**Background**

Hospitals, campuses and housing estates move many small parcels between buildings. The route runs over paving, ramps and door sills, and through lifts and corridors full of people. They need a four-wheeled autonomous delivery robot that makes these trips alone and hands over its load at the door. The maker is a small precision-engineering workshop that builds motors and machines in batches. It expects to build 30 robots a year. This is a premium product: reliable work matters more than a low price.

**Goals**

- Carry 20 kg, including a parcel of 300 x 250 x 120 mm, locked in and kept dry.
- Reach 10 km/h on level ground.
- Climb a 1 in 8 ramp fully loaded.
- Drive ahead, drive sideways and turn on the spot. Turning, including setting the wheels for it, must fit in a 900 mm circle.
- Keep all four wheels on the ground when one stands 150 mm above the others.
- Run for four hours on a charge.
- See people and obstacles on all sides.

**Constraints**

- Mass without load: 25 kg.
- Travelling size, lid shut and wheels at any steering angle: 750 mm long, 650 mm wide, 850 mm high with aerials.
- Ground clearance: 40 mm.
- Outdoor use in rain and grit.
- One stop button must halt the robot and hold it on the ramp without help from software. The wheels must keep their direction when power is lost.
- The battery and all electronics must be reachable without taking off a wheel.
- The volume pays for no steel moulds or press tools. One fitter assembles each robot with hand tools.

## Design

**What the route does to one wheel**

I expect the robot to weigh nearly 29 kg, so with 20 kg on board it presses on the ground with about 480 N, or 120 N a wheel. The bin and its supports are sized for 300 N.

Three cases set the legs. The ramp pulls back with 60 N, plus about 14 N of rolling drag. A sideways skid at a grip of 0.8 puts 96 N on each tread. For a kerb strike I take 1 kN at an axle, eight times the resting load.

**Moving sideways in a corridor**

Two driven wheels with castors would be cheapest, but they can't drive sideways. Wheels with slanted rollers can, but grit and gravel jam small rollers. So each wheel gets its own drive and its own steering.

The drive sets the track. From steering axis to motor end it reaches 26 + 40 + 106 = 172 mm inboard. Two facing each other need 344 mm, and a track of 410 mm leaves 66 mm between them. The steering axes stand 490 mm apart lengthwise.

Each wheel steers through 90 degrees, plus 15 past straight and 5 past sideways. That covers ahead, sideways and on the spot. It excludes most diagonal travel, which would need a wider range on some wheels and longer cable loops.

**Four tyres on uneven ground**

A rigid frame lifts a wheel at the first hollow. Springs would have to take up 37.5 mm at each wheel when one stands 150 mm high. To keep half the wheel load there they must be as soft as 1.6 N/mm, and then 20 kg of cargo sinks the robot by 30 mm.

I choose two passive rockers, joined by a see-saw bar and two tie rods so that they turn in opposite ways. The tub takes half of any tilt. Rubber buffers stop each rocker at 12 degrees.

A rocker is one 8 mm plate of 6061 aluminium, without windows, because side loads twist it. In a skid the torque is 96 N x 0.379 m + 120 N x 0.078 m = 46 N m. At the waist, 57 mm deep without its clip hole, that gives a shear stress of 3 x 46,000 / (57 x 8²) = 38 MPa.

**Steering that holds without power**

Turning a standing tyre takes roughly 0.8 x 120 N x 19 mm = 1.8 N m. A 0.1 N m brushless motor would need about 20:1 and a separate brake. A worm drive holds by itself, but passes every kerb strike into its teeth.

A travelling-wave ultrasonic motor gives 0.6 N m at low speed and holds by friction. Spur gears of 18:54 and bevel gears of 20:40 make 6:1, so at 90 per cent it delivers 3.2 N m. Unloaded, it turns the wheel at 150 degrees a second. Its lining grips with about 1 N m and slips above that, which protects the gears.

The steering shaft runs in two 30202 taper roller bearings, mounted back to back with load centres 20 mm apart. The 1 kN strike puts about 7 kN on the lower one, against a rating of 14.6 kN. A magnet on the shaft's end gives the absolute angle.

**Driving the wheel**

The ramp asks for 74 N / 4 x 0.075 m = 1.4 N m a wheel. A bought 100 W gearmotor with a 7:1 head gives 2.0 N m rated and 6.0 N m peak. Two equal gears drop the drive by 45 mm to the axle. This raises the underside of the gearhead to 89 mm; in line with the axle it would hang at 44 mm. Behind the wheel, only the gear case still reaches down to 46 mm.

The axle is 12 mm stainless 303 in two 6001 bearings. Wheel load and skid together bend it with 12 N m, or 71 MPa.

**A dry hold in a light tub**

A 16 litre ABS bin rests on a slotted aluminium deck, which spans the two side plates of the chassis. The tub's skin therefore carries no cargo. Rain on the sunken top stays outside a curb and runs through four tubes to the belly.

The lid's lip seal pushes up with about 20 N. A motor latch, which draws its bolt with 40 N, holds the front edge, and a key opens it without power. Two friction hinges, 2.4 N m together, hold the lid open.

Two lidars, a depth camera and two side cameras watch the surroundings.

**Making thirty a year**

Moulds for the skin are out of reach, so shells, lid and covers are sintered from PA12 and painted. That lets ribs, bosses and screw lugs grow out of a 2.5 mm wall. The bin is formed over a simple raised tool and needs 3 degrees of draft.

Housings, yokes and gear cases are milled from 6061, with bearing seats reached from open faces. Shafts are turned. Chassis sheets are laser-cut, and crossbars are sawn and drilled in jigs. One round and one diamond pin locate each leg on its rocker, so the distance between their holes may scatter by 0.08 mm.

**Power, stop and moving cables**

The battery holds 25.2 V x 17.5 Ah = 441 Wh. The stop button opens a contactor that feeds all drives. Its second contact removes the only supply of the wheel brakes, so springs close them.

Steering travel is limited, so there are no slip rings. Each wheel motor hangs on one 12 mm cable loop with a plug at both ends. Each steering unit has one shielded loom, clipped to frame and rocker.

**Building it and opening it again**

Legs are built on the bench. The chassis is bolted together, the electronics tray goes in from above, and the rockers slide onto the pivot shaft. Each leg then hangs on its pins while four M5 screws go in. The glued side shells come down over the chassis, and the tail shell follows from behind.

For service, the bin lifts out and four screws free the deck, which bares the boards and fuses. Four more release the battery door, and the pack unplugs itself as it drops.

**Check against the brief**

- Payload: met. 300 N along the deck's midline bends it by 1 mm and stresses it to 38 MPa, a fifth of its yield. The latch's bolt passes right through the lid's staple, so the load is locked in.
- Parcel: met. There are 343 mm between the bin's grips, about 260 mm across the flat of its floor and 135 mm under the lid's deepest rib.
- 10 km/h: met. It needs 354 rpm at the wheel. Through a 10:1 gearhead that would be 3,540 at a motor rated at 3,000, and a low battery might not reach it. The 7:1 head asks for 2,480 rpm, while the rated speed falls only to about 2,625 on a battery run down to 21 V. Rolling drag takes 14 N / 4 x 0.075 m = 0.3 N m a wheel, of 2.0 rated.
- Ramp: met, 1.4 N m needed against 2.0 with the 7:1 heads.
- Ahead, sideways and on the spot: met, in a circle of about 800 mm.
- One wheel 150 mm high: met. The rockers allow 490 x sin 24° = 199 mm. The robot can stand like this, but its 75 mm wheel radius won't climb such a step.
- Four hours: to be tested. 441 Wh lasts 4.4 hours if the mean draw is 100 W.
- All-round sensing: to be tested.
- Mass: missed. Wheels 3.3, knuckles 7.8, rockers with steering 6.8, body 10.0 and lid with differential 0.85 make nearly 29 kg. The four gearmotors weigh only 3.6 kg together, so losing almost 4 kg would mean lighter rockers, chassis and tub as well as smaller drives. I ask the buyer: may the robot weigh 29 kg?
- Size: met, about 670 x 565 x 750 mm over the full steering sweep.
- Ground clearance: met, 46 mm under the gear cases.
- Rain and grit: to be tested, also for a dry bin. The chassis is open from below, so its boards are lacquered.
- Holding on the ramp: met. With the 7:1 heads the brakes hold 4 x 2.8 N m / 0.075 m = 149 N against 60 N, and the steering holds by friction: about 6 N m at the wheel, while a braked skid turns it with 96 N x 8 mm = 0.8 N m.
- Halting from full speed: to be tested. Each small brake must absorb 47 J.
- Access: met for the battery, boards, fuses and computer, with all wheels on. To be tested for the four wheel drivers: they lie under the tray, so tub and tray must come off first, and their screws have only 35 mm of room behind the rockers.
- Tooling: met, with no steel moulds or press tools.
- Hand assembly: to be tested, as clinch nuts, dowels and lid hinges have to be pressed in.
- Cost: not costed.

Three weak spots remain. A 1 kN strike bends the axle to about 240 MPa, about the yield of its steel, so the computer must slow the robot to 1 km/h before a kerb, and whenever it backs, since the tail's lidar looks over kerbs. It then carries 49 kg x (0.28 m/s)² / 2 = 1.9 J, which stays within 1 kN if the tyre yields 4 mm. Whether it does, and whether the cameras show every other kerb in time, is to be tested. The axle also needs a stronger steel before release, such as the tempered 42CrMo4 of the steering shaft. A broadside skid on both wheels of one side puts 90 N m on a pair of 6004 bearings 20 mm apart. That is 4.5 kN each, close to their static rating of 5 kN; if all the weight tips onto one side, it is 5.7 kN. Driving sideways into a kerb is worse: the 1 kN strike puts 1 kN x 0.31 m / 0.02 m = 15.5 kN on each, and twists the rocker's waist to 250 MPa, where 6061 yields in shear at about 160 MPa. So the model can't be released before the bearings sit further apart, in a wider hub, and the rocker is thicker or boxed.

The model below still has its full weight. It can't be released until either the buyer allows 29 kg or the weight is down to 25 kg.

design.py (build123d, millimetres) builds the pieces and their assembly, and ends with product, the parts list, where each made piece names the folder of its shop programs. Its other words: bodies: what moves as one, the first standing still; joins: how the copies of a body hold; joints: a tree, each at 0 in the pose drawn; stops: copies that meet at the end of a range; loops: pins that close a linkage; couples: gears, screws, belts and cables; cables: drawn only; order: each copy with the way it comes from, and how far; show: about six seconds of the product at work; carries: the load of its use; yearly: how many are made in a year; spec: the ratings, loads, sizes and flows of such a product; drives: what moves each axis; tools: tool points with their payload. Part 1 of 4:

FILE: design.py
"""Four-wheeled delivery robot: a tub on two rockers, each wheel driven, and steered by an ultrasonic motor. The tail is +x."""

import math
from functools import cache
from itertools import accumulate, product as combined
from typing import NamedTuple

from build123d import *


# ---------------------------------------------------------------- axes
WHEELBASE, TRACK = 490, 410  # between the steering axes
LEG_X, LEG_Y = WHEELBASE / 2, TRACK / 2
SPIN = math.degrees(math.atan2(WHEELBASE, TRACK))  # the wheels stand tangent to one circle
PAST_STRAIGHT, PAST_SIDEWAYS = 15, 5  # steering travel beyond the 90 degrees
PIVOT_Z = 385  # rocker axis
ROCKER_SWING, ROCKER_STOP = 12, 13  # to the rubber buffers, and to the hard stop behind them
AXLE_Z = 75
DROP = 45  # from the wheel motor down to the axle
LAY_Z = 240  # lay shaft of the steering gear
SONIC_Z = 276  # steering motor

PITCH = {2: 0.4, 2.5: 0.45, 3: 0.5, 4: 0.7, 5: 0.8, 6: 1, 8: 1.25}  # metric coarse
CLEARANCE = {2.5: 2.9, 3: 3.4, 4: 4.5, 5: 5.5, 6: 6.6}
BEARINGS = {688: (8, 16, 5), 6900: (10, 22, 6), 6001: (12, 28, 8), 6004: (20, 42, 12)}  # ISO 15: bore, outside, width
KEYWAYS = {2: (1.2, 1), 3: (1.8, 1.4), 4: (2.5, 1.8)}  # DIN 6885, by width: depth in the shaft and in the hub
# Of two locating pins one is a diamond pin, its lands across the line to the other: it takes up 0.08 in their distance
DIAMOND_PLAY, DIAMOND_LAND, DIAMOND_WAIST = 0.04, 0.25, 0.7  # it lies so far under its holes; a land and the waist, in diameters
UP, DOWN, EAST, WEST, NORTH, SOUTH = (0, 0, 1), (0, 0, -1), (1, 0, 0), (-1, 0, 0), (0, 1, 0), (0, -1, 0)


class Holes(NamedTuple):
    """Like holes that open toward one side of a piece."""
    way: tuple
    at: list
    d: float
    depth: float
    kind: str = "drill"  # or tap, ream
    through: bool = True
    sink: float = 0  # diameter of the 90 degree countersink
    bore: tuple = ()  # counterbore: diameter, depth
    lead: float = 1  # a blind hole is drilled so much deeper than it is reamed

    @property
    def drill_d(self):
        return round({"drill": self.d, "ream": self.d - 0.2, "tap": self.d - PITCH.get(self.d, 0)}[self.kind] + 1e-6, 2 if self.d < 3 else 1)

    @property
    def drill_depth(self):
        return self.depth + (0 if self.through else {"drill": 0, "ream": self.lead, "tap": 2 * PITCH.get(self.d, 0)}[self.kind])


def tapped(way, at, m, depth, through=False):
    return Holes(way, at, m, depth, "tap", through, m + 0.4)


def reamed(way, at, d, depth, through=False):
    return Holes(way, at, d, depth, "ream", through, d + 0.6)


def passing(way, at, m, depth, sunk=False, bore=()):
    """Clearance holes for screws; sunk: for an ISO 10642 head."""
    return Holes(way, at, CLEARANCE[m], depth, sink=2.24 * m * sunk, bore=bore)


def both(v):
    return -v, v


def spots(x, y, z):
    """All points of these coordinates; each is a number or several."""
    return list(combined(*(v if isinstance(v, (tuple, list)) else (v,) for v in (x, y, z))))


def circle_of(d, count, z, start=0):
    return [(d / 2 * math.cos(a), d / 2 * math.sin(a), z) for a in (math.radians(start + 360 * k / count) for k in range(count))]


def tube(bore, outside, length, edge=0.3):
    """The turned profile of a plain sleeve. A profile runs (radius, z, chamfer) up the outside and down the inside."""
    return [(bore / 2, 0, edge), (outside / 2, 0, edge), (outside / 2, length, edge), (bore / 2, length, edge)]


# ---------------------------------------------------------------- tub
WALL = 2.5
BELLY_Z, TOP_Z = 315, 607  # underside, and the sunken top round the bin
SIDE_CROWN = 0.025  # the sides draw in by this share toward nose and tail
# A girdle of the tub: reach of nose and tail, their corner radii, the tail's crown, x of the step in the rim,
# half width and height at nose, step front, step rear and tail, and how far the wall's inner face lies in and up (in walls).
TUB = [
    (242, 184, 60, 50, 24, (-70, -60), (200, 200, 200, 200), (BELLY_Z,) * 4, (0.7, 1)),
    (270, 222, 60, 48, 24, (-70, -60), (212, 212, 212, 212), (348, 348, 348, 348), (1.25, 0)),
    (290, 245, 58, 44, 20, (-70, -60), (220, 220, 220, 220), (385, 385, 385, 385), (1.1, 0)),
    (299, 258, 56, 40, 13, (-70, -60), (224, 224, 224, 224), (428, 429, 429, 424), (1.15, 0)),  # lower lip of the crease
    (300, 248, 56, 38, 10, (-70, -60), (224, 224, 224, 215), (432, 434, 434, 444), (1.4, 0)),  # its root
    (301, 273, 56, 35, 7, (-70, -60), (225, 225, 225, 226), (436, 440, 441, 467), (1.3, 0)),  # its upper lip
    (306, 279, 55, 35, 6, (-70, -60), (227, 227, 227, 227), (510, 520, 520, 540), (1, 0)),
    (305, 280, 55, 35, 6, (-70, -60), (228, 228, 228, 228), (581, 600, 601, 613), (1.1, -0.3)),  # shoulder
    (296, 262, 50, 28, 6, (-104, -74), (219, 219, 209, 208), (616, 632, 622, 637), (0.6, -1)),  # rim, outer edge
    (287, 253, 42, 20, 6, (-104, -74), (210, 210, 200, 199), (616, 632, 622, 637), (-0.9, -1)),  # rim, inner edge
    (285, 250, 40, 18, 6, (-104, -74), (207, 207, 197, 196), (TOP_Z,) * 4, (-1, -1)),
]
TUB_BANDS = [(0, 3), (3, 4), (4, 5), (5, 7), (7, 8), (8, 9), (9, 10)]  # girdles between which the skin is smooth
NOSE_CROWN = 6
SEAM = [(135, 315), (172, 374), (194, 423), (205, 444), (209, 469), (220, 532), (224, 603)]  # x, z between side and tail shells
SEAM_GAP = 1
LAP_L, LAP_PLAY, LAP_T = 6, 0.3, 2  # the tail slides over a lap of the side shells, on sealant that stays soft
HATCH = (-222, 150, 172)  # opening in the belly: front, rear, half width
SLOT_Y, SLOT_TOP = (98, 150), 437  # the rockers swing in these
SLOT_RETURN = [(170, 310), (170, 325), (208, 362), (234, 412), (230, 442), (300, 442), (300, 310)]  # x, z of the wall along a slot's inner edge
NOTCH_Y, NOTCH_TOP = (68, 165), 380  # the front steering units swing in these
CAP_Z, CAP_H, CAP_T, CAP_GAP = 494, 31, 1.5, 0.8  # caps of the spare sensor bays
SIDE_CAP_X, SIDE_CAP_L = (-186, 125), 80
TAIL_CAP_Y, TAIL_CAP_Z, TAIL_CAP_L = 113, 501, 116
LAMP = [(117, 583), (210, 583), (210, 529), (176, 529), (154, 545), (117, 545)]  # y, z of a tail lamp's lens
LAMP_AT, LAMP_FLOOR = (160, 564), 266
LENS_T = 1.2
EYE_X, EYE_Z, EYE_BACK, EYE_SCREW_X = -20, 565, 212, 13  # side cameras
STOP_Z, STOP_FLOOR = 498, 259  # stop button
AERIAL_Y, AERIAL_Z, AERIAL_FLOOR, AERIAL_LEAN = 70, 562, 258, 4
SMA_THREAD = (6.35, 0.706)  # 1/4-36 UNS
AERIAL_BAY, AERIAL_BAY_W = [(284, 552), (266, 577), (275, 598), (275, 612), (254, 640), (300, 640), (300, 552)], 190
HOOD_Z, HOOD_W, HOOD_H, HOOD_L = 394, 78, 26, 81  # lidar hood
HOOD_TAIL_X, HOOD_NOSE_X = 229, -268
HOOD_SCREW_Y, HOOD_PAD, LIDAR_X, LIDAR_SCREW_Y = 28, 6, 52, 15  # the panel is thicker behind a hood
PANEL_Z = (355, 423)  # sunk panel under the tail's hood
DEPTH_Z, DEPTH_BACK, DEPTH_SCREW_Y = 530, -277, 55  # depth camera
PANE_T, PANE_PLAY, DEPTH_PANE, DEPTH_PANE_X, EYE_PANE, EYE_PANE_Y = 1.5, 0.1, (99, 34), -303.6, 18.8, 224.3
LIDAR_WAY, LAMP_WAY = 15, 10  # these holes pass their leads' plugs
PORT_Y, PORT_Z, PORT_FLOOR = 90, 485, -296  # main switch and charging socket
BIN_L, BIN_W, BIN_R, BIN_FLANGE, BIN_WALL, BIN_DRAFT = 390, 300, 35, 12, 1.5, 3
BIN_Z = TOP_Z + 0.3  # its flange clears the tub, so that the load goes to the deck
GRIP, GRIP_L, GRIP_DOWN = (20, 2), 90, 32  # an angle in each end of the bin to lift it by: legs, wall; length; below the flange
LID_X, LID_W, LID_T, LID_H, LID_OPEN = (-262, 216), 338, 2, 9, 105
LID_SPINE, LID_STRAP, LID_PAD = 18, 14, 4  # ribs under the lid; straps and pads on top carry their load over the gasket to the hinges
LID_BEAM = (28, 322, 30)  # a box beam under the lid's front edge holds both corners down on the one latch: 100 N lifts a corner by 6
LID_LIP, FINGER_ROOM = (8, 80), (18, 90, 12)  # to lift the lid by, and the recess before it
GASKET_H, GASKET_REACH = 7, 5  # free height and reach of a lip seal of 15 N/m: it lifts the lid with 20 N, and the latch's bolt with 12 at most
GASKET_SHUT_H = TOP_Z + LID_H - LID_T - BIN_Z - BIN_WALL + 0.3  # the bin's flange bends the lip up to this height
CURB, CURB_H = (BIN_FLANGE + 1, BIN_FLANGE + 3), 5  # from the bin's wall; the rain that stands on the top stays outside it
GUTTER_X, GUTTER_W, GUTTER_Z = [LID_X[0] + x for x in (-3, LID_BEAM[0] + 3)], LID_BEAM[1] + 8, 580  # it takes the lid's beam, and the rain
LOCK_X = sum(GUTTER_X) / 2
DRAINS, DRAIN_FOOT = [(LOCK_X, 156, GUTTER_Z), (233, 180, TOP_Z)], (122, 182)  # tubes lead the rain from these out through the belly, clear of the legs
DRAIN_D, DRAIN_BORE, DRAIN_L, DRAIN_PROUD, DRAIN_SOCKET = 10, 8, 285, 3, 12
HINGE_X, HINGE_Y, HINGE_Z, HINGE_W, HINGE_SPAN = 226, 115, 615, 16, 33
HINGE_BODY, HINGE_SHAFT, HINGE_POST = (10, 16), (6, 14), (16, 18)  # diameters and lengths; a friction hinge is pressed into post and lid, and no tool gets a hold on it
LOCK_Y, LOCK_SCREWS, LOCK_BOSS, LOCK_STROKE = -24, spots(-10, both(9), 0), 3, 9  # the latch hangs under the gutter, and shoots across
LOCK_KEY, LOCK_KEY_D, LOCK_KEY_L = (-12, -11), 16, 57.5  # its key barrel reaches through the nose, sealed by its own ring
STAPLE, STAPLE_Z, STAPLE_EYE = (20, 6), 555, (12, 563, 574.5)  # the bolt has 0.5 of play under it
SPLICES, SPLICE_T = [(-250, 342), (-278, 559), (210, 595)], 5  # x, z of the screws between the side shells; their seam is glued all along, on ribs under the top
TAIL_SCREW, TAIL_JOINT_Z, TAIL_BOSS = (239, 156), 596, 3  # two screws come down through bosses on the top into the tail
SIDE_FEET, TAIL_FEET = [(-70, 184), (70, 184)], (163, 50)  # screws from the pan
LUG_Y, LUG_T = 158, 4.5  # the side shells stand on the chassis here

# ---------------------------------------------------------------- wheel and its drive; z runs inboard along the axle from the steering axis
TYRE_D, TYRE_W, TYRE_BORE, TREAD_BLOCKS = 2 * AXLE_Z, 48, 92, 36
TYRE_FREE_BORE = 90  # as moulded: it is stretched 2% onto the rim
TYRE_CELL, TYRE_CELL_R, TYRE_VENT = (49.5, 66.5, 17), 7, 2  # its hollow core: radii and half width, corner, vent into the bore; 6 of rubber lie under the grooves
WHEEL_FACE = -32  # the tyre's centre lies 8 outboard of the steering axis
DISC_D, DISC_T, BEAD = 102, 6, 3
DISC_PILOT, AXLE_HEAD, AXLE_SEAT = 50, 22, 4.5
DISC_BOSS, DRIVE_PIN, DRIVE_PIN_Z = (32, 16), (4, 30), 7.5  # diameter and end of the boss on the axle's head; a cross pin in that head drives its slot
DISC_SLOT_W, DISC_SLOT_Z = DRIVE_PIN[0] + 0.04, AXLE_SEAT + DRIVE_PIN_Z - DRIVE_PIN[0] / 2 - 0.5
DISC_SCREW_CIRCLE, AXLE_SCREW_SQUARE = 63, 10
DISC = [(0, 0), (DISC_D / 2, 0, 1), (DISC_D / 2, BEAD, 0.3), (TYRE_BORE / 2, BEAD), (TYRE_BORE / 2, DISC_T, 0.5), (DISC_PILOT / 2 - 0.02, DISC_T),
        (DISC_PILOT / 2 - 0.02, DISC_T + 2, 0.5), (DISC_BOSS[0] / 2, DISC_T + 2), (DISC_BOSS[0] / 2, DISC_BOSS[1], 0.5), (AXLE_HEAD / 2, DISC_BOSS[1], 0.5),
        (AXLE_HEAD / 2, AXLE_SEAT), (0, AXLE_SEAT)]
DISC_HOLES = [passing(DOWN, circle_of(DISC_SCREW_CIRCLE, 4, 0), 5, DISC_T, bore=(11, 3)),
              passing(DOWN, spots(both(AXLE_SCREW_SQUARE / 2), both(AXLE_SCREW_SQUARE / 2), 0), 3, AXLE_SEAT, sunk=True)]
RIM_W, RIM_WEB, RIM_WALL = TYRE_W - DISC_T, 6, 2
RIM = [(DISC_PILOT / 2, 0, 0.5), (TYRE_BORE / 2, 0, 1), (TYRE_BORE / 2, RIM_W - BEAD), (DISC_D / 2, RIM_W - BEAD, 0.3), (DISC_D / 2, RIM_W, 0.5),
       (TYRE_BORE / 2 - RIM_WALL, RIM_W, 0.5), (TYRE_BORE / 2 - RIM_WALL, RIM_WEB), (DISC_PILOT / 2, RIM_WEB, 0.5)]
RIM_HOLES = [tapped(DOWN, circle_of(DISC_SCREW_CIRCLE, 4, 0), 5, RIM_WEB, True)]

YOKE_Z, YOKE_T, YOKE_NOSE = 162, 18, 22
CASE_AT, CASE_W, CASE_T, CASE_BELOW, CASE_EDGE = 26, 64, 40, 29, 3  # the case's origin is on the axle, in the face toward the wheel
CASE_ABOVE = YOKE_Z + YOKE_T - AXLE_Z
CASE_FLOOR, CASE_POCKET = 34, [(15.5, -25.5), (28.5, -12.5), (28.5, 72), (15, 84)]  # half of the greased gear room
CASE_LID, CASE_LID_T, CASE_LID_R = (30, -27, 86), 4, 5  # set on liquid gasket
CASE_SLOT, CASE_SLOT_AT = (45, 3, 0.5), (27.5, 33)  # a shallow slot in each narrow side: length, width, depth; y, z
CASE_LID_SCREWS = spots(both(25), (-22, 81), 0)
GEAR_AT, GEAR_L, GEAR_FACE = 10, 19, (5, 14)  # the drive gears lie between the axle bearings
DRIVE_MODULE, DRIVE_TEETH = 1.5, 30
AXLE_D, AXLE_BEARING_D, AXLE_BEARING_W = BEARINGS[6001]
AXLE_LIP, AXLE_BOSS, AXLE_KEY = 24, 34, (4, 16)  # keys carry the torque; the shafts' end screws are set with threadlocker
HEAD_D, HEAD_PILOT, HEAD_FLANGE, HEAD_L, HEAD_SCREW_SQUARE = 62, 36, 6, 40, 50  # gearhead
MOTOR_W, MOTOR_ADAPTER, MOTOR_END = 56, 58, 106
BRAKE_L = 25  # the brake, 46 across, takes this much of the motor's end; a winding of 50 x 14 and the sensors fill the 41 behind the gearhead
PLUG_AT, PLUG_D, PLUG_H, PLUG_OUTLET, PLUG_SWIVEL = 90, 20, 20, (17, 12), 45  # the motor's plug; its outlet (reach, height) is turned toward the robot's middle
YOKE_SCREW_X, YOKE_DOWEL_X, YOKE_DOWEL_Z = 24, 10, 5.5
CASE_HOLES = [tapped(DOWN, [(x, y, CASE_LID_T) for x, y, _ in CASE_LID_SCREWS], 3, 8),
              reamed(DOWN, spots(both(YOKE_DOWEL_X), YOKE_Z + YOKE_DOWEL_Z - AXLE_Z, 0), 4, 6.5),
              tapped(UP, spots(both(HEAD_SCREW_SQUARE / 2), [DROP + v for v in both(HEAD_SCREW_SQUARE / 2)], CASE_T), 4, CASE_T - CASE_FLOOR, True),
              passing(UP, spots(both(YOKE_SCREW_X), CASE_ABOVE - YOKE_T / 2, CASE_T), 6, CASE_T, bore=(11, 12))]
CASE_LID_HOLES = [passing(DOWN, CASE_LID_SCREWS, 3, CASE_LID_T, sunk=True)]
AXLE_AT = WHEEL_FACE + AXLE_SEAT
AXLE_SHOULDER = CASE_AT + GEAR_AT - AXLE_BEARING_W - AXLE_AT
AXLE_L = AXLE_SHOULDER + 2 * AXLE_BEARING_W + GEAR_L - 0.2
AXLE = [(0, 0), (AXLE_HEAD / 2 - 0.02, 0, 0.5), (AXLE_HEAD / 2 - 0.02, 13, 2), (8, 13), (8, AXLE_SHOULDER, 0.3), (AXLE_D / 2, AXLE_SHOULDER), (AXLE_D / 2, AXLE_L, 0.5), (0, AXLE_L)]
AXLE_KEY_Z = AXLE_SHOULDER + AXLE_BEARING_W + GEAR_L / 2
AXLE_HOLES = [tapped(UP, [(0, 0, AXLE_L)], 5, 10.5), tapped(DOWN, DISC_HOLES[1].at, 3, 7), reamed(EAST, [(AXLE_HEAD / 2, 0, DRIVE_PIN_Z)], DRIVE_PIN[0], AXLE_HEAD, True),
              Holes(DOWN, [(0, 0, 0)], 8, 45, through=False)]
DRIVE_GEAR_R = DRIVE_MODULE * (DRIVE_TEETH / 2 + 1)
DRIVE_GEAR = [(AXLE_D / 2, 0, 0.3), (10, 0, 1.5), (10, GEAR_FACE[0], 1), (DRIVE_GEAR_R, GEAR_FACE[0]), (DRIVE_GEAR_R, GEAR_FACE[1]), (10, GEAR_FACE[1], 1), (10, GEAR_L, 1.5), (AXLE_D / 2, GEAR_L, 0.3)]
DRIVE_GEAR_HOLES = [Holes(UP, circle_of(28, 8, GEAR_FACE[1], 22.5), 6, GEAR_FACE[1] - GEAR_FACE[0])]
BACKLASH = 0.08

# ---------------------------------------------------------------- steering unit; the origin is the steering axis, y runs outboard
LEG_W, LEG_NOSE, LEG_CHAMFER = 72, 32, 10
PLATE_Y, PLATE_T, PLATE_TOP = -74, 8, 341  # outer face of the leg plate
HOUSING_Z, HOUSING_BASE = 184, 6
PLATE_FOOT = HOUSING_Z + HOUSING_BASE
COVER_WALL, COVER_PLAY, COVER_EDGE = 2, 0.15, 3
COVER_GASKET_T, COVER_Y = 1.5, PLATE_Y + 1  # closed-cell EPDM between cover and leg plate, squeezed to 1
COVER = [(COVER_Y, 298), (-59, 298), (-51, 283), (-45, 263), (LEG_NOSE, 243)]  # y, z of the roof
COVER_BAR, COVER_BAR_Z, COVER_BAR_SCREW_X = (10, 6), 291, 18  # on the leg plate; it takes the cover's upper screws
BODY_X, BODY_NOSE = LEG_W / 2 - COVER_WALL - COVER_PLAY, LEG_NOSE - COVER_WALL - COVER_PLAY
HOUSING_H, HOUSING_STEP, STEP_Y, HOUSING_BOSS = 37, 29, -27.5, 45
HOUSING_POCKETS, POCKET_R = [(22, PLATE_Y - 10, -48), (30.5, -60, -46), (17, -55, -26)], 4.2  # half width, from, to
BOSS_POCKET = (30.5, -32, -6)  # behind the bearings' boss and on both sides of it
STEER_D, STEER_BEARING_D, STEER_BEARING_W, STEER_CONE_W, STEER_CUP_W = 15, 35, 11.75, 11, 10  # taper roller bearing 30202
STEER_SEAL = (25, STEER_BEARING_D, 4)  # under the bearings: bore, outside, width
STEER_SHOULDER, STEER_LIP = 3.5, 30  # the cups stand back to back on it, their load centres 20 apart: 1 kN at the axle puts 6.7 kN on a rating of 14.6
STEER_CUPS = (STEER_SEAL[2] + STEER_BEARING_W, STEER_SEAL[2] + STEER_BEARING_W + STEER_SHOULDER)  # their backs, above the housing's underside
STEER_SEAT, CONE_SETBACK = STEER_CUPS[1] + STEER_BEARING_W, STEER_BEARING_W - STEER_CONE_W
STOP_R, STOP_W, STOP_DEPTH, STOP_PIN = 25, 6, 3, (5, 16, 9.5)  # arc groove; its pin: diameter, length, depth in the yoke
STOP_ARC = (90 + PAST_STRAIGHT + PAST_SIDEWAYS) / 2 + 5
STOP_OFFSET = (90 + PAST_SIDEWAYS - PAST_STRAIGHT) / 2
BLOCK_Y, BLOCK_T, BLOCK_W, BLOCK_FOOT, BLOCK_SCREW_X, BLOCK_DOWEL_X = -44, 10, 64, 8, 28, 21.5
LAY_HEIGHT = LAY_Z - HOUSING_Z - HOUSING_H
PLATE_SCREW_X, PLATE_SCREW_Z, PLATE_DOWEL_Z, FOOT_SCREW_X = 28, 215, 203, 22
LEG_SCREW_X, LEG_SCREW_Z = 25, (318, 332)
LEG_DOWEL, LEG_DOWEL_X, LEG_DOWEL_Z = (6, 12, PLATE_T), 18, sum(LEG_SCREW_Z) / 2  # diameter, length, depth in the leg plate; they end blind in the rocker
BLOCK_DOWEL, CASE_DOWEL = (3, 10, 4.5), (4, 10, 5)  # diameter, length, depth in the steering housing and in the yoke
SENSOR_POST_X, SENSOR_POST_L, SENSOR_BOARD, SENSOR_SOCKET_X = 29.5, 30, (66, 16), 20
COVER_NOSE_SCREWS = spots(both(17.5), BODY_NOSE, 204 - HOUSING_Z)
COVER_SIDE_SCREWS = [(13, 200 - HOUSING_Z), (-64, 195 - HOUSING_Z)]
COVER_HOLES = [tapped(NORTH, COVER_NOSE_SCREWS, 2.5, 5.5), *(tapped((s, 0, 0), [(s * BODY_X, y, z) for y, z in COVER_SIDE_SCREWS], 2.5, 5.5) for s in both(1))]
COVER_BAR_HOLES = [*(tapped((s, 0, 0), [(s * BODY_X, 0, 0)], 2.5, 5.5) for s in both(1)), passing(NORTH, spots(both(COVER_BAR_SCREW_X), COVER_BAR[0] / 2, 0), 3, COVER_BAR[0])]
COVER_BAR_AT = (0, PLATE_Y + COVER_BAR[0] / 2, COVER_BAR_Z)
HOUSING_HOLES = [tapped(UP, spots(both(BLOCK_SCREW_X), BLOCK_Y + BLOCK_T / 2, HOUSING_H), 4, 10),
                 reamed(UP, spots(both(BLOCK_DOWEL_X), BLOCK_Y + BLOCK_T / 2, HOUSING_H), 3, 5),
                 tapped(UP, spots(both(SENSOR_POST_X), 0, HOUSING_STEP), 3, 7.5),
                 passing(DOWN, spots(both(FOOT_SCREW_X), PLATE_Y - PLATE_T / 2, 0), 4, HOUSING_BASE, bore=(7.5, 4.2)),
                 tapped(SOUTH, spots(both(PLATE_SCREW_X), PLATE_Y, PLATE_SCREW_Z - HOUSING_Z), 4, 10),
                 reamed(SOUTH, [(PLATE_SCREW_X, PLATE_Y, PLATE_DOWEL_Z - HOUSING_Z)], 3, 5), *COVER_HOLES,
                 Holes(DOWN, [(0, PLATE_Y + 10, 0)], 4, HOUSING_BASE)]  # the gear room drains through the last
HOUSING_HEEL = 2  # the base runs this far past the leg plate
LAY_D, LAY_BEARING_D, LAY_BEARING_W = BEARINGS[6900]
LAY_LIP, SONIC_PILOT, SONIC_SCREW_SQUARE, SONIC_RISE = 19, 22, 56, SONIC_Z - LAY_Z
LEAD_R = 21.5  # the angle sensor's lead and its plug pass the leg plate here, under the motor
PLATE_HOLES = [passing(UP, spots(both(PLATE_SCREW_X), PLATE_SCREW_Z - LAY_Z, PLATE_T), 4, PLATE_T, bore=(8, 4.4)),
               tapped(UP, spots(both(SONIC_SCREW_SQUARE / 2), [SONIC_RISE + v for v in both(SONIC_SCREW_SQUARE / 2)], PLATE_T), 4, PLATE_T, True),
               tapped(DOWN, spots(both(LEG_SCREW_X), [z - LAY_Z for z in LEG_SCREW_Z], 0), 5, PLATE_T, True),
               reamed(DOWN, [(PLATE_SCREW_X, PLATE_DOWEL_Z - LAY_Z, 0)], 3, 5),
               tapped(SOUTH, spots(both(FOOT_SCREW_X), PLATE_FOOT - LAY_Z, PLATE_T / 2), 4, 10),
               reamed(DOWN, spots(both(LEG_DOWEL_X), LEG_DOWEL_Z - LAY_Z, 0), LEG_DOWEL[0], PLATE_T, True),
               tapped(DOWN, spots(both(COVER_BAR_SCREW_X), COVER_BAR_Z - LAY_Z, 0), 3, PLATE_T, True),
               Holes(DOWN, spots(both(LEAD_R), SONIC_RISE, 0), 6, PLATE_T, sink=7)]
BLOCK_R = 15
BLOCK_HOLES = [passing(NORTH, spots(both(BLOCK_SCREW_X), BLOCK_FOOT - LAY_HEIGHT, BLOCK_T / 2), 4, BLOCK_FOOT),
               reamed(NORTH, spots(both(BLOCK_DOWEL_X), BLOCK_FOOT - LAY_HEIGHT, BLOCK_T / 2), 3, BLOCK_FOOT, True)]

FLANGE_D, FLANGE_T, FLANGE_SUNK, FLANGE_CIRCLE = 38, 8, 6, 30  # foot of the steering shaft
SHAFT_Z = YOKE_Z + YOKE_T - FLANGE_SUNK
BEVEL_MODULE, BEVEL_TEETH, BEVEL_FACE = 1.25, (20, 40), 8
BEVEL_PINION, BEVEL_GEAR = (8, 2, 13.5, 18, 27, 36), (12, 4, 20, 12, 17, 25)  # bore, key, hub; from the apex to front, back and hub end
SHAFT_COLLAR, SHAFT_SEAT, SHAFT_FILLET = HOUSING_Z + STEER_SEAL[2] - SHAFT_Z, HOUSING_Z + STEER_SEAT - SHAFT_Z, 0.5
SHAFT_NUT, SHAFT_L, SHAFT_THREAD, SHAFT_CENTRE = LAY_Z - BEVEL_GEAR[3] - SHAFT_Z, 64, (10, 1), 4
MAGNET, MAGNET_SUNK = (6, 3), 1  # it stands proud of the shaft, whose steel would short its poles; the centre hole's tip under it takes the spare glue
STEERING_SHAFT = [(0, 0), (FLANGE_D / 2 - 0.02, 0, 0.5), (FLANGE_D / 2 - 0.02, FLANGE_T, 0.5), (STEER_SEAL[0] / 2, FLANGE_T), (STEER_SEAL[0] / 2, SHAFT_COLLAR, 0.5), (STEER_D / 2, SHAFT_COLLAR),
                  (STEER_D / 2, SHAFT_SEAT - 0.2, 0.5), (BEVEL_GEAR[0] / 2, SHAFT_SEAT - 0.2), (BEVEL_GEAR[0] / 2, SHAFT_NUT - 2, 0.4), (5, SHAFT_NUT - 2), (5, SHAFT_L, 0.7), (0, SHAFT_L)]
SHAFT_RELIEF = (8.4, SHAFT_NUT - 2, 2)  # groove: diameter, from, width
SHAFT_KEY, SHAFT_KEY_Z = (4, 10), SHAFT_SEAT + 5.4
SHAFT_HOLES = [tapped(DOWN, circle_of(FLANGE_CIRCLE, 4, 0, 45), 4, FLANGE_T, True), reamed(DOWN, [(FLANGE_CIRCLE / 2, 0, 0)], 3, FLANGE_T, True)]
STOP_PINS = [(s * STOP_R * math.sin(math.radians(STOP_OFFSET)), -STOP_R * math.cos(math.radians(STOP_OFFSET)), YOKE_T) for s in both(1)]  # one for each hand
YOKE_HOLES = [passing(DOWN, circle_of(FLANGE_CIRCLE, 4, 0, 45), 4, YOKE_T - FLANGE_SUNK, bore=(8, 6)),
              reamed(UP, [(FLANGE_CIRCLE / 2, 0, YOKE_T - FLANGE_SUNK)], 3, 5), reamed(UP, STOP_PINS, STOP_PIN[0], STOP_PIN[2]),
              tapped(SOUTH, spots(both(YOKE_SCREW_X), -CASE_AT, YOKE_T / 2), 6, 14), reamed(SOUTH, spots(both(YOKE_DOWEL_X), -CASE_AT, YOKE_DOWEL_Z), 4, 6)]
STEER_SLEEVE = tube(STEER_D + 0.1, 20, STEER_SHOULDER + 2 * CONE_SETBACK)  # between the cones; faced for each leg, so that the tight nut leaves no play

# the lay shaft's z runs inboard from the steering axis
SPUR_MODULE, SPUR_TEETH, SPUR_FACE, SPUR_HUB = 1, (18, 54), (6, 12), 14
LAY_FRONT, LAY_BEARING_B, LAY_BEARING_A = BEVEL_PINION[3], BEVEL_PINION[5], -PLATE_Y
LAY_WHEEL_AT = LAY_BEARING_A - SPUR_HUB
LAY_SHAFT = [(0, LAY_FRONT + 0.2), (4, LAY_FRONT + 0.2, 0.4), (4, LAY_BEARING_B + 0.2), (LAY_D / 2, LAY_BEARING_B + 0.2, 0.4), (LAY_D / 2, LAY_BEARING_B + LAY_BEARING_W),
             (6.5, LAY_BEARING_B + LAY_BEARING_W, 0.3), (6.5, LAY_WHEEL_AT, 0.3), (LAY_D / 2, LAY_WHEEL_AT), (LAY_D / 2, LAY_BEARING_A + LAY_BEARING_W, 0.5), (0, LAY_BEARING_A + LAY_BEARING_W)]
LAY_KEYS = [(8, (2, 8), 31), (LAY_D, (3, 10), LAY_WHEEL_AT + SPUR_HUB / 2)]  # shaft, key, z
LAY_HOLES = [tapped(DOWN, [(0, 0, LAY_FRONT + 0.2)], 3, 6.5)]
LAY_WHEEL_R = SPUR_MODULE * (SPUR_TEETH[1] / 2 + 1)
LAY_WHEEL = [(LAY_D / 2, 0, 0.2), (8.4, 0, 0.5), (8.4, SPUR_FACE[0], 0.8), (LAY_WHEEL_R, SPUR_FACE[0]), (LAY_WHEEL_R, SPUR_FACE[1]), (9, SPUR_FACE[1]), (7, SPUR_HUB), (LAY_D / 2, SPUR_HUB, 0.2)]
LAY_WHEEL_HOLES = [Holes(UP, circle_of(33, 6, SPUR_FACE[1], 30), 11, SPUR_FACE[1] - SPUR_FACE[0])]

# ---------------------------------------------------------------- ultrasonic motor
SONIC_W, SONIC_FLANGE, SONIC_D, SONIC_L, SONIC_THREAD = 70, 4, 68, 33, (64, 1)
SONIC_SHAFT_D, SONIC_BEARING_D, SONIC_BEARING_W = BEARINGS[688]
SONIC_BEARINGS = (-1.5, 26.6)
STATOR_Z, STATOR_D, STATOR_RING, STATOR_WEB, STATOR_H, STATOR_BORE = 10.5, 60, 46, 1.5, 4.5, 18
STATOR_TEETH, STATOR_SLOT, STATOR_SLOT_DEPTH, STATOR_CIRCLE = 72, 1, 2, 25
PIEZO_T, LINING, LINING_T = 0.5, (53, 59), 0.5  # both faces of the stator and the bonded lining are lapped flat to 1 um, less than the wave's height
ROTOR_WEB, ROTOR_SPRING, ROTOR_BODY = 1.5, 0.8, (44, 3.5)  # a thin flange between body and rim gives 0.02 under the preload, and lays the lining on all teeth
ROTOR_Z, ROTOR_L = STATOR_Z + STATOR_H + LINING_T, 9.3
SPRING_SHIM = 0.2  # chosen from 0 to 0.5 for each motor, to set the preload
SPRING_GAP = SONIC_BEARINGS[1] - 1 - SPRING_SHIM - ROTOR_Z - ROTOR_L  # the disc spring stands 0.9 free and presses with 140 N
PINION_Z, PINION_L, PINION_BORE, SONIC_KEY = -18, 10, 6, (2, 8)
SONIC_BASE = [(6.5, -3, 0.3), (SONIC_PILOT / 2 - 0.02, -3, 0.4), (SONIC_PILOT / 2 - 0.02, 0), (50, 0), (50, SONIC_FLANGE), (SONIC_THREAD[0] / 2, SONIC_FLANGE),
              (SONIC_THREAD[0] / 2, 9.5, 0.7), (16, 9.5), (16, STATOR_Z), (STATOR_BORE / 2 - 0.02, STATOR_Z), (STATOR_BORE / 2 - 0.02, STATOR_Z + 1.2, 0.3),
              (SONIC_BEARING_D / 2 + 0.012, STATOR_Z + 1.2, 0.3), (SONIC_BEARING_D / 2 + 0.012, SONIC_BEARINGS[0]), (6.5, SONIC_BEARINGS[0])]  # its bearing is set in retaining compound
SONIC_RELIEF = (62.4, SONIC_FLANGE, 1.6)
SONIC_ROOM = (34, 52, 7)  # ring pocket in the back of the base: diameters, depth
LEAD_D, LEAD_GROOVE = 3, (7, 3.3)  # the ring's shielded lead and the sensor's leave through a groove so wide and deep; it is potted with silicone, and so are their holes
SONIC_BASE_HOLES = [passing(DOWN, spots(both(SONIC_SCREW_SQUARE / 2), both(SONIC_SCREW_SQUARE / 2), 0), 4, SONIC_FLANGE), tapped(UP, circle_of(STATOR_CIRCLE, 3, STATOR_Z), 3, 7.5),
                    Holes(DOWN, [(LEAD_R, 0, SONIC_ROOM[2])], 8, 2.5)]
STATOR = [(STATOR_BORE / 2, 0, 0.2), (STATOR_D / 2, 0), (STATOR_D / 2, STATOR_H), (STATOR_RING / 2, STATOR_H), (STATOR_RING / 2, STATOR_WEB), (STATOR_BORE / 2, STATOR_WEB, 0.2)]
STATOR_HOLES = [passing(UP, circle_of(STATOR_CIRCLE, 3, STATOR_WEB), 3, STATOR_WEB)]
ROTOR = [(LINING[0] / 2, 0), (LINING[1] / 2, 0), (LINING[1] / 2, ROTOR_WEB + ROTOR_SPRING, 0.3), (ROTOR_BODY[0] / 2, ROTOR_WEB + ROTOR_SPRING), (ROTOR_BODY[0] / 2, ROTOR_BODY[1], 0.5),
         (8.5, ROTOR_BODY[1]), (8.5, ROTOR_L, 0.3), (SONIC_SHAFT_D / 2 + 0.015, ROTOR_L, 0.2), (SONIC_SHAFT_D / 2 + 0.015, ROTOR_WEB, 0.2), (LINING[0] / 2, ROTOR_WEB)]
SONIC_SHAFT = [(0, PINION_Z - 2), (PINION_BORE / 2, PINION_Z - 2, 0.4), (PINION_BORE / 2, PINION_Z + PINION_L), (SONIC_SHAFT_D / 2, PINION_Z + PINION_L, 0.3), (SONIC_SHAFT_D / 2, SONIC_BEARINGS[1] - 1),
               (5.2, SONIC_BEARINGS[1] - 1), (5.2, SONIC_BEARINGS[1]), (SONIC_SHAFT_D / 2, SONIC_BEARINGS[1]), (SONIC_SHAFT_D / 2, SONIC_L - 1, 0.4), (2, SONIC_L - 1), (2, SONIC_L + 8, 0.4), (0, SONIC_L + 8)]
PINION_CLIP = (5.7, PINION_Z - 0.8, 0.8)  # DIN 471 groove for 6
SONIC_KEYS = [(PINION_BORE, SONIC_KEY, PINION_Z + PINION_L / 2), (SONIC_SHAFT_D, SONIC_KEY, ROTOR_Z + 5.2)]
PINION = [(PINION_BORE / 2, 0, 0.2), (SPUR_MODULE * (SPUR_TEETH[0] / 2 + 1), 0), (SPUR_MODULE * (SPUR_TEETH[0] / 2 + 1), PINION_L), (PINION_BORE / 2, PINION_L, 0.2)]
CAP_MOUTH, CAP_THREAD_END, CAP_ROOM = SONIC_FLANGE, 11, 62.9  # screwed home, the cap loads the disc spring
SONIC_CAP = [(SONIC_THREAD[0] / 2, CAP_MOUTH, 0.3), (SONIC_D / 2, CAP_MOUTH, 0.3), (SONIC_D / 2, 23, 2), (26, 23), (24, 29), (20, SONIC_L), (6.5, SONIC_L, 0.3),
             (6.5, SONIC_BEARINGS[1] + SONIC_BEARING_W), (SONIC_BEARING_D / 2, SONIC_BEARINGS[1] + SONIC_BEARING_W), (SONIC_BEARING_D / 2, SONIC_BEARINGS[1], 0.3), (19, SONIC_BEARINGS[1]),
             (22, 20.5), (CAP_ROOM / 2, 20.5), (CAP_ROOM / 2, CAP_THREAD_END), (SONIC_THREAD[0] / 2, CAP_THREAD_END)]
ENCODER_D, ENCODER_L, ENCODER_EARS = 22, 14, 28
SONIC_CAP_HOLES = [tapped(UP, spots(0, both(ENCODER_EARS / 2), SONIC_L), 2, SONIC_L - SONIC_BEARINGS[1], True)]

# ---------------------------------------------------------------- rockers and differential
ROCKER_Y, ROCKER_T = LEG_Y + PLATE_Y, 8  # inner face
ROCKER_END = LEG_X + LEG_W / 2
ROCKER_CROWN, ROCKER_KNEE = 38, (195, 15)  # from the pivot
ROCKER = [(0, ROCKER_CROWN), ROCKER_KNEE, (ROCKER_END, -47), (ROCKER_END, -82), (LEG_X - LEG_W / 2, -82), (LEG_X - LEG_W / 2, -72), (165, -72), (118, -36), (40, -36), (12, -62)]  # solid: side loads twist it
PIVOT_D, PIVOT_BEARING_D, PIVOT_BEARING_W = BEARINGS[6004]
PIVOT_BEARINGS, PIVOT_CLIP = (128, 148), (44.5, 1.85, 1.75)  # y of the bearings; DIN 472 for 42
PIVOT_END, PIVOT_GAP = PIVOT_BEARINGS[1] + PIVOT_BEARING_W, PIVOT_BEARINGS[1] - PIVOT_BEARINGS[0] - PIVOT_BEARING_W
HUB_D, HUB_FLANGE, HUB_FLANGE_T, HUB_CIRCLE, HUB_Y = 50, 70, 5, 60, 122
HUB_SEAT = ROCKER_Y + ROCKER_T - HUB_Y
HUB = [(PIVOT_BEARING_D / 2, 0, 0.5), (HUB_D / 2, 0, 0.8), (HUB_D / 2, HUB_SEAT), (HUB_FLANGE / 2, HUB_SEAT, 0.3), (HUB_FLANGE / 2, HUB_SEAT + HUB_FLANGE_T, 0.5), (HUB_D / 2 - 1, HUB_SEAT + HUB_FLANGE_T),
       (HUB_D / 2 - 1, PIVOT_END + 2.5 - HUB_Y, 0.5), (18.5, PIVOT_END + 2.5 - HUB_Y, 0.3), (18.5, PIVOT_END - HUB_Y), (PIVOT_BEARING_D / 2, PIVOT_END - HUB_Y)]
HUB_GROOVE = (PIVOT_CLIP[0], PIVOT_BEARINGS[0] - HUB_Y - PIVOT_CLIP[1], PIVOT_CLIP[1])
HUB_HOLES = [passing(UP, circle_of(HUB_CIRCLE, 4, HUB_SEAT + HUB_FLANGE_T, 45), 4, HUB_FLANGE_T)]
HORN, ROD_L, BALL_W, ROD_SPACER_L, ROD_BODY_L = 51, 100, 9, 7, 50
ROD_Y, ROD_Z = ROCKER_Y - ROD_SPACER_L - BALL_W / 2, PIVOT_Z - HORN
CLIP_D, CLIP_T, CLIP_W, CLIP_ARM = 6, 1.2, 10, 11  # P-clips for the steering looms
CLIP_AT, ROCKER_CLIP_AT = (50, 394), (110, 366)  # x, z on a side plate and on a rocker; the loom flexes between the two, inside the tub
EARTH_AT, TAG_T = (194, 337), 0.6  # x, z of the screw that earths a loom's shield
ROCKER_HOLES = [tapped(UP, circle_of(HUB_CIRCLE, 4, ROCKER_T, 45), 4, ROCKER_T, True), tapped(UP, [(0, -HORN, ROCKER_T)], 6, ROCKER_T, True),
                passing(UP, spots([a + b for a in both(LEG_X) for b in both(LEG_SCREW_X)], [z - PIVOT_Z for z in LEG_SCREW_Z], ROCKER_T), 5, ROCKER_T),
                passing(UP, spots(both(EARTH_AT[0]), EARTH_AT[1] - PIVOT_Z, ROCKER_T), 3, ROCKER_T),
                tapped(DOWN, spots(both(ROCKER_CLIP_AT[0]), ROCKER_CLIP_AT[1] + CLIP_ARM - PIVOT_Z, 0), 4, ROCKER_T, True),
                reamed(DOWN, spots([a + b for a in both(LEG_X) for b in both(LEG_DOWEL_X)], LEG_DOWEL_Z - PIVOT_Z, 0), LEG_DOWEL[0], LEG_DOWEL[1] - PLATE_T + 1)._replace(lead=0)]
ROD_SPACER = [(3.1, 0), (6, 0, 0.3), (6, 2), (4.4, 5), (4.4, ROD_SPACER_L), (3.1, ROD_SPACER_L)]
ROD_HOLES = [tapped(UP, [(0, 0, ROD_BODY_L / 2)], 6, 16), tapped(DOWN, [(0, 0, -ROD_BODY_L / 2)], 6, 16)]
BAR_W, BAR_T = 25, 12  # flat bar for the differential bar and its bridge
BAR_END, BAR_Z = ROD_Y - BALL_W / 2 - ROD_SPACER_L, ROD_Z - BAR_T / 2  # the rod ends lie in the bar's middle plane, so they don't tilt it
BAR_BUSH = (12, 14, 20, 1)  # bore, outside, flange and its thickness
BAR_HOLES = [reamed(UP, [(0, 0, BAR_T / 2)], BAR_BUSH[1], BAR_T, True), *(tapped((0, s, 0), [(0, s * BAR_END, 0)], 6, 11) for s in both(1))]

# ---------------------------------------------------------------- chassis
SHEET, CHEEK_Y, CHEEK_T, DECK_Z = 1.5, 93, 3, 456
CLINCH_HOLE = 5.4  # for M4 self-clinching nuts
BEAM, BEAM_SCREW_Y = 12, 60
PAN_BEAMS, TRAY_BEAMS = (-197, -56, 135), (-197, -23, 190)  # x of the crossbars; the middle ones carry the pack and take the push of its plug
TRAY_Z = 404
BEAMS = [*((x, BELLY_Z + BEAM / 2) for x in PAN_BEAMS), *((x, TRAY_Z - BEAM / 2) for x in TRAY_BEAMS)]
BEAM_HOLES = [*(tapped((0, s, 0), [(0, s * CHEEK_Y, 0)], 5, 12) for s in both(1)), tapped(UP, spots(0, both(BEAM_SCREW_Y), BEAM / 2), 4, BEAM, True)]
BRIDGE_Z, BRIDGE_SCREW_X = BELLY_Z + BAR_T / 2, 7
BRIDGE_SCREWS = [(ROD_L + x, BRIDGE_Z) for x in both(BRIDGE_SCREW_X)]
BRIDGE_HOLES = [*(tapped((0, s, 0), spots(both(BRIDGE_SCREW_X), s * CHEEK_Y, 0), 5, 12) for s in both(1)), reamed(UP, [(0, 0, BAR_T / 2)], BAR_BUSH[0], BAR_T, True)]
BAR_TURN = math.asin(HORN * math.sin(math.radians(ROCKER_STOP)) / ROD_Y)
BAR_WINDOW = (CHEEK_Y + CHEEK_T) * math.tan(BAR_TURN) + BAR_W / 2 / math.cos(BAR_TURN)  # half its length: its ends are the rockers' hard stops
POST_HEAD = BAR_Z + BAR_T + 0.3 - BELLY_Z
POST = [(0, 0), (BAR_BUSH[0] / 2 - 0.02, 0, 0.5), (BAR_BUSH[0] / 2 - 0.02, POST_HEAD), (10, POST_HEAD, 0.3), (10, POST_HEAD + 3, 0.5), (0, POST_HEAD + 3)]
POST_HOLES = [tapped(DOWN, [(0, 0, 0)], 5, 10)]
PIVOT_JOURNAL = PIVOT_D / 2 - 0.01  # a slip fit: the bearings' outer rings turn
PIVOT_SHAFT = [(0, 0.2 - PIVOT_END), (PIVOT_JOURNAL, 0.2 - PIVOT_END, 0.8), (PIVOT_JOURNAL, -CHEEK_Y), (11, -CHEEK_Y), (11, CHEEK_Y), (PIVOT_JOURNAL, CHEEK_Y),
               (PIVOT_JOURNAL, PIVOT_END - 0.2, 0.8), (0, PIVOT_END - 0.2)]
PIVOT_HOLES = [tapped((0, 0, s), [(0, 0, s * (PIVOT_END - 0.2))], 8, 20) for s in both(1)]
PIVOT_SPACER = tube(PIVOT_D + 0.1, 26, PIVOT_BEARINGS[0] - CHEEK_Y - CHEEK_T)
PIVOT_SLEEVE, PIVOT_RING = tube(PIVOT_D + 0.1, 26, PIVOT_GAP), tube(37, PIVOT_BEARING_D - 0.1, PIVOT_GAP)
CHEEK = [(-205, BELLY_Z), (145, BELLY_Z), (198, 380), (198, DECK_Z), (-205, DECK_Z)]
CHEEK_WINDOWS = [(-112, 357, 140, 54), (-76, 426, 68, 28), (80, 426, 78, 28)]  # x, z, length, height
CHEEK_HOLES = [reamed(UP, [(0, PIVOT_Z, CHEEK_T)], PIVOT_D, CHEEK_T, True)]
DRIVER_X, DRIVER_Z, DRIVER, DRIVER_SCREW_X = (62, 132), 364, (60, 40, 20), 24  # wheel drivers, on the side plates
DRIVER_PLUGS, MOTOR_PLUG, PLUG_PROUD = (18, 12), (20, 16), 3  # supply and bus, in and out; the angled plug of the motor cable
PAN = [(-232, 64), (-205, 64), (-205, 118), (-100, 118), (-100, 152), (-158, 152), (-158, 194), (134, 194), (134, 152), (100, 152), (100, 118), (174, 118)]  # half of it
WHEEL_SOCKETS = [(-30, y) for y in (*both(24), *both(72))]  # in the pan, for the wheel cables
SOCKET_THREAD, SOCKET_BACK, SOCKET_NUT_T, WHEEL_PLUG_L = (20, 1, 14), 14, 3, 32  # diameter, pitch, length
PLUG_THREAD_L = SOCKET_THREAD[2] - SHEET - SOCKET_NUT_T - 1
BATTERY_X, BATTERY, PAD_T = -126, (120, 140, 72), 6  # the pad is EPDM foam, 20 kPa when squeezed to 4: it presses with 80 N
DOOR, DOOR_LAP, DOOR_SCREW = (64, 96), 2, (47, 82)  # half sizes; the battery drops out on this door
DOOR_TAB, DOOR_RELIEF = (BATTERY[0] / 2 + 0.2, 70, 20), 3  # two tabs hold the pack fore and aft, and lead the door into the pan: inner face, width, height
DOCK_AT, DOCK, DOCK_NOSE, DOCK_SCREW_Y = (-84, -50), (24, 56, 17), (12, 28, 10), 22  # the pack plugs itself into this socket under the tray as the door closes
STRAP_W, STRAP_Y, STRAP_FOOT, STRAP_SCREW_Y, STRAP_H = 30, 71, 91, 83, 76  # inside sizes
TRAY = (-203, 196, 92)
TRAY_TOP = TRAY_Z + SHEET
TRAY_WAYS = [(-45, -68), (-45, 68), (20, -48), (20, 48)]  # cable holes, with grommets
COMPUTER_AT, COMPUTER, COMPUTER_SCREWS = (-138, 36), (92, 100, 32), (36, 40)
CONTACTOR_AT, CONTACTOR, FUSES_AT, FUSES, BOX_SCREW_Y = (-166, -54), (40, 50, 34), (-111, -52), (44, 64, 15), 18
COMPUTER_PLUGS, COMPUTER_PLUG_Z = {"depth": -38, "lidar": -24, "left eye": -10, "left aerial": 4, "right aerial": 24, "right eye": 38}, 18
COMPUTER_LINK, COIL_PLUG = (-26, 27), (20, 28)
LINK_Y, LINK_W, TERMINAL_INSET = (-62, -46), 10, 6  # two flat copper links take the drive current through the contactor; they are screwed down from above
LINK_X = (CONTACTOR_AT[0] + CONTACTOR[0] / 2 - TERMINAL_INSET, FUSES_AT[0] - FUSES[0] / 2 + TERMINAL_INSET)
FUSE_PLUGS = {"battery": (-3, -24), "left": (-3, -9), "right": (-3, 6), "steering": (-3, 21), "logic": (13, 21)}
BOARD_T, BOARD_POST, BOARD_INSET = 1.6, 6.5, 4.5
CONTROLLER_AT, CONTROLLER = (-44, 0), (76, 116)
SONIC_BOARDS, SONIC_BOARD = [(x, y) for x in (66, 142) for y in both(46)], (70, 84)
CONTROLLER_PLUGS = {"supply": (-31, -40), "coil": (-31, -24), "switch": (-31, -8), "computer": (-31, 12), "lock": (-31, 36),
                    "stop": (31, 40), "right lamp": (31, 26), "left lamp": (31, 16), "tail lidar": (31, 2), "steering bus": (31, -16), "wheel bus": (31, -37)}
SONIC_PLUGS = {"bus": (-28, -14), "bus on": (-28, 14), "motor": (28, 0), "encoder": (28, -21), "sensor": (28, 21)}
DECK, DECK_T = (194, CHEEK_Y + CHEEK_T), 3  # half sizes: it lifts out through the top, and bares the fuses and boards

DECK_SLOT, DECK_SLOTS, DECK_SCREW_Y, DECK_EAR = (28, 150), range(-132, 133, 66), 111, 120
BRACKET_W, BRACKET_L, BRACKET_H, BRACKET_T, BRACKET_Z = 40, 70, 24, 3, DECK_Z  # each carries a buffer, a lug of the tub and an ear of the deck
BRACKET_SCREW_X, BRACKET_SCREW_Z = 13, 16
BUFFER_D, BUFFER_H = 15, 15
BUFFER_Y = ROCKER_Y + ROCKER_T / 2
ROCKER_FALL = math.atan2(ROCKER_CROWN - ROCKER_KNEE[1], ROCKER_KNEE[0])
STOP_SLOPE = math.radians(ROCKER_SWING) - ROCKER_FALL  # of a rocker's back when it meets its buffer
BUFFER_X = (BRACKET_Z - BRACKET_T - BUFFER_H - PIVOT_Z - ROCKER_CROWN * math.cos(ROCKER_FALL) / math.cos(STOP_SLOPE)) / math.tan(STOP_SLOPE) - BUFFER_D / 2
BRACKET_SCREWS = [(x + v, BRACKET_Z - BRACKET_SCREW_Z) for x in both(BUFFER_X) for v in both(BRACKET_SCREW_X)]
DECK_HOLES = [passing(UP, spots(both(BUFFER_X), both(DECK_SCREW_Y), DECK_T), 4, DECK_T, sunk=True)]
CLIP_SCREWS = [(x, CLIP_AT[1]) for x in both(CLIP_AT[0] - CLIP_ARM)]


# ================================================================ features, made in the part that is being built
def block(x, y, z, mode=Mode.ADD):
    """A box between the given bounds."""
    with Locations((sum(x) / 2, sum(y) / 2, sum(z) / 2)):
        Box(abs(x[1] - x[0]), abs(y[1] - y[0]), abs(z[1] - z[0]), mode=mode)


def peg(start, way, d, length, mode=Mode.ADD, end_d=None):
    """A cylinder or cone from a point along a way."""
    with Locations(Plane(start, z_dir=way)):
        if end_d is None:
            Cylinder(d / 2, length, align=(Align.CENTER, Align.CENTER, Align.MIN), mode=mode)
        else:
            Cone(d / 2, end_d / 2, length, align=(Align.CENTER, Align.CENTER, Align.MIN), mode=mode)


def chamfered(profile):
    """The corners of a profile, with its chamfers worked in."""
    points = []
    for before, (r, z, *edge), after in zip(profile[-1:] + profile[:-1], profile, profile[1:] + profile[:1]):
        for other in (before, after) if edge and edge[0] else ():
            share = edge[0] / math.dist((r, z), other[:2])
            points.append((r + (other[0] - r) * share, z + (other[1] - z) * share))
        points += [] if edge and edge[0] else [(r, z)]
    return points


def outline(points, plane=Plane.XY, radius=0, grow=0):
    """A sketch of one polygon, with rounded corners, grown or shrunk."""
    turning = sum(a[0] * b[1] - a[1] * b[0] for a, b in zip(points, [*points[1:], points[0]]))
    with BuildSketch(plane) as sketch:
        Polygon(*(points if turning > 0 else points[::-1]), align=None)
        if radius:
            fillet(sketch.vertices(), radius)
        if grow:
            offset(amount=grow, kind=Kind.INTERSECTION)
    return sketch.sketch


def mirrored(half, axis=0):
    """A whole outline from its half."""
    return [*half, *((-x, y) if axis == 0 else (x, -y) for x, y in half[::-1] if (x, y)[axis])]


def rounded_slab(x, y, z, radius, mode=Mode.ADD):
    extrude(outline([(x[0], y[0]), (x[1], y[0]), (x[1], y[1]), (x[0], y[1])], Plane.XY.offset(z[0]), radius), z[1] - z[0], mode=mode)


def turned(profile, mode=Mode.ADD):
    revolve(outline(chamfered(profile), Plane.XZ), Axis.Z, mode=mode)


def groove(d, start, width, mouth):
    """A turned groove with its floor at diameter d."""
    turned([(d / 2, start), (mouth / 2, start), (mouth / 2, start + width), (d / 2, start + width)], Mode.SUBTRACT)


def seat(at, way, d, depth, edge=0.4):
    """A bored seat with its lead-in."""
    inward = tuple(-v for v in way)
    peg(at, inward, d, depth, Mode.SUBTRACT)
    peg(at, inward, d + 2 * edge, edge, Mode.SUBTRACT, d)


def drill(*sets):
    for holes in sets:
        r, core, deep = holes.d / 2, holes.drill_d / 2, holes.drill_depth
        mouth = [(holes.bore[0] / 2, 0), (holes.bore[0] / 2, -holes.bore[1]), (r, -holes.bore[1])] if holes.bore else [(holes.sink / 2, 0), (r, r - holes.sink / 2)] if holes.sink else [(r, 0)]
        floor = [(0, -deep)] if holes.through else [(core, -holes.depth), (core, -deep), (0, -deep - 0.6 * core)]
        with BuildPart(mode=Mode.PRIVATE) as bit:
            turned(list(dict.fromkeys([(0, 0), *mouth, (r, -holes.depth), *floor])))
        add([Plane(at, z_dir=holes.way).location * bit.part for at in holes.at], mode=Mode.SUBTRACT)


def key_plane(shaft, key, z):
    """The floor of a keyseat on the +x side of a shaft along z."""
    return Plane((shaft / 2 - KEYWAYS[key[0]][0], 0, z), x_dir=UP, z_dir=EAST)


def keyseat(shaft, key, z):
    with BuildSketch(key_plane(shaft, key, z)) as slot:
        SlotOverall(key[1], key[0])
    extrude(slot.sketch, key[0], mode=Mode.SUBTRACT)


def keyway(bore, width, z):
    block((0, bore / 2 + KEYWAYS[width][1]), both(width / 2), z, Mode.SUBTRACT)


def flank(module, teeth, backlash):
    """Radius and half angle of a 20 degree involute tooth, from its root to just past its tip."""
    pitch, angle = module * teeth / 2, math.radians(20)
    base, root = pitch * math.cos(angle), pitch - 1.25 * module
    start = max(base, root)
    radii = [start + (pitch + 1.1 * module - start) * f for f in (0, 0.2, 0.55, 1)]
    half = [(math.pi * module - 2 * backlash) / (4 * pitch) + math.tan(angle) - angle - math.tan(a) + a for a in (math.acos(min(base / r, 1)) for r in radii)]
    return root, list(zip(radii, half))


def tooth_gap(module, teeth, backlash, plane=Plane.XY):
    """The gap between two teeth, centred on +x."""
    root, points = flank(module, teeth, backlash)
    side = [(r * math.cos(math.pi / teeth - a), r * math.sin(math.pi / teeth - a)) for r, a in points]
    foot = (root * side[0][0] / points[0][0], root * side[0][1] / points[0][0])
    with BuildSketch(plane) as gap:
        with BuildLine():
            for s in both(1):
                Spline(*[(x, s * y) for x, y in side])
                if points[0][0] > root:
                    Line((foot[0], s * foot[1]), (side[0][0], s * side[0][1]))
            ThreePointArc(foot, (root, 0), (foot[0], -foot[1]))
            Polyline(side[-1], (side[-1][0] + module, 0), (side[-1][0], -side[-1][1]))
        make_face()
    return gap.sketch


def spur_teeth(module, teeth, face):
    """Cuts the gaps into a blank; a tooth stands on +x."""
    gap = tooth_gap(module, teeth, BACKLASH / 2, Plane.XY.offset(face[0])).face()
    extrude([Rot(Z=360 * (k + 0.5) / teeth) * gap for k in range(teeth)], face[1] - face[0], dir=UP, mode=Mode.SUBTRACT)


@cache
def make_turned(*profile):
    """Sleeves, rings and spacers."""
    with BuildPart() as piece:
        turned(list(profile))
    return piece.part


# ================================================================ wheel and drive
def make_hub_disc():
    with BuildPart() as disc:
        turned(DISC)
        block(both(DISC_BOSS[0]), both(DISC_SLOT_W / 2), (DISC_SLOT_Z, DISC_BOSS[1]), Mode.SUBTRACT)
        drill(*DISC_HOLES)
    return disc.part


def make_rim():
    with BuildPart() as rim:
        turned(RIM)
        drill(*RIM_HOLES)
    return rim.part


def make_axle():
    with BuildPart() as axle:
        turned(AXLE)
        keyseat(AXLE_D, AXLE_KEY, AXLE_KEY_Z)
        drill(*AXLE_HOLES)
    return axle.part


def make_drive_gear():
    with BuildPart() as gear:
        turned(DRIVE_GEAR)
        spur_teeth(DRIVE_MODULE, DRIVE_TEETH, GEAR_FACE)
        keyway(AXLE_D, AXLE_KEY[0], (0, GEAR_L))
        drill(*DRIVE_GEAR_HOLES)
    return gear.part


def make_gear_case():
    with BuildPart() as case:
        block(both(CASE_W / 2), (-CASE_BELOW, CASE_ABOVE), (0, CASE_T))
        chamfer(case.edges().filter_by(Axis.X).group_by(Axis.Z)[-1], CASE_EDGE)
        rounded_slab(both(CASE_LID[0]), CASE_LID[1:], (0, CASE_LID_T), CASE_LID_R, Mode.SUBTRACT)
        extrude(outline(mirrored(CASE_POCKET), radius=6.5), CASE_FLOOR, mode=Mode.SUBTRACT)
        peg((0, 0, GEAR_AT + GEAR_L), UP, AXLE_BOSS, CASE_FLOOR - GEAR_AT - GEAR_L)
        seat((0, 0, GEAR_AT + GEAR_L), DOWN, AXLE_BEARING_D, AXLE_BEARING_W)
        seat((0, 0, CASE_T), UP, AXLE_LIP, CASE_T - CASE_FLOOR)
        seat((0, DROP, CASE_T), UP, HEAD_PILOT, CASE_T - CASE_FLOOR)
        for side in both(1):
            with BuildSketch(Plane((side * CASE_W / 2, *CASE_SLOT_AT), x_dir=NORTH, z_dir=(side, 0, 0))):
                SlotOverall(*CASE_SLOT[:2])
            extrude(amount=-CASE_SLOT[2], mode=Mode.SUBTRACT)
        drill(*CASE_HOLES)
    return case.part
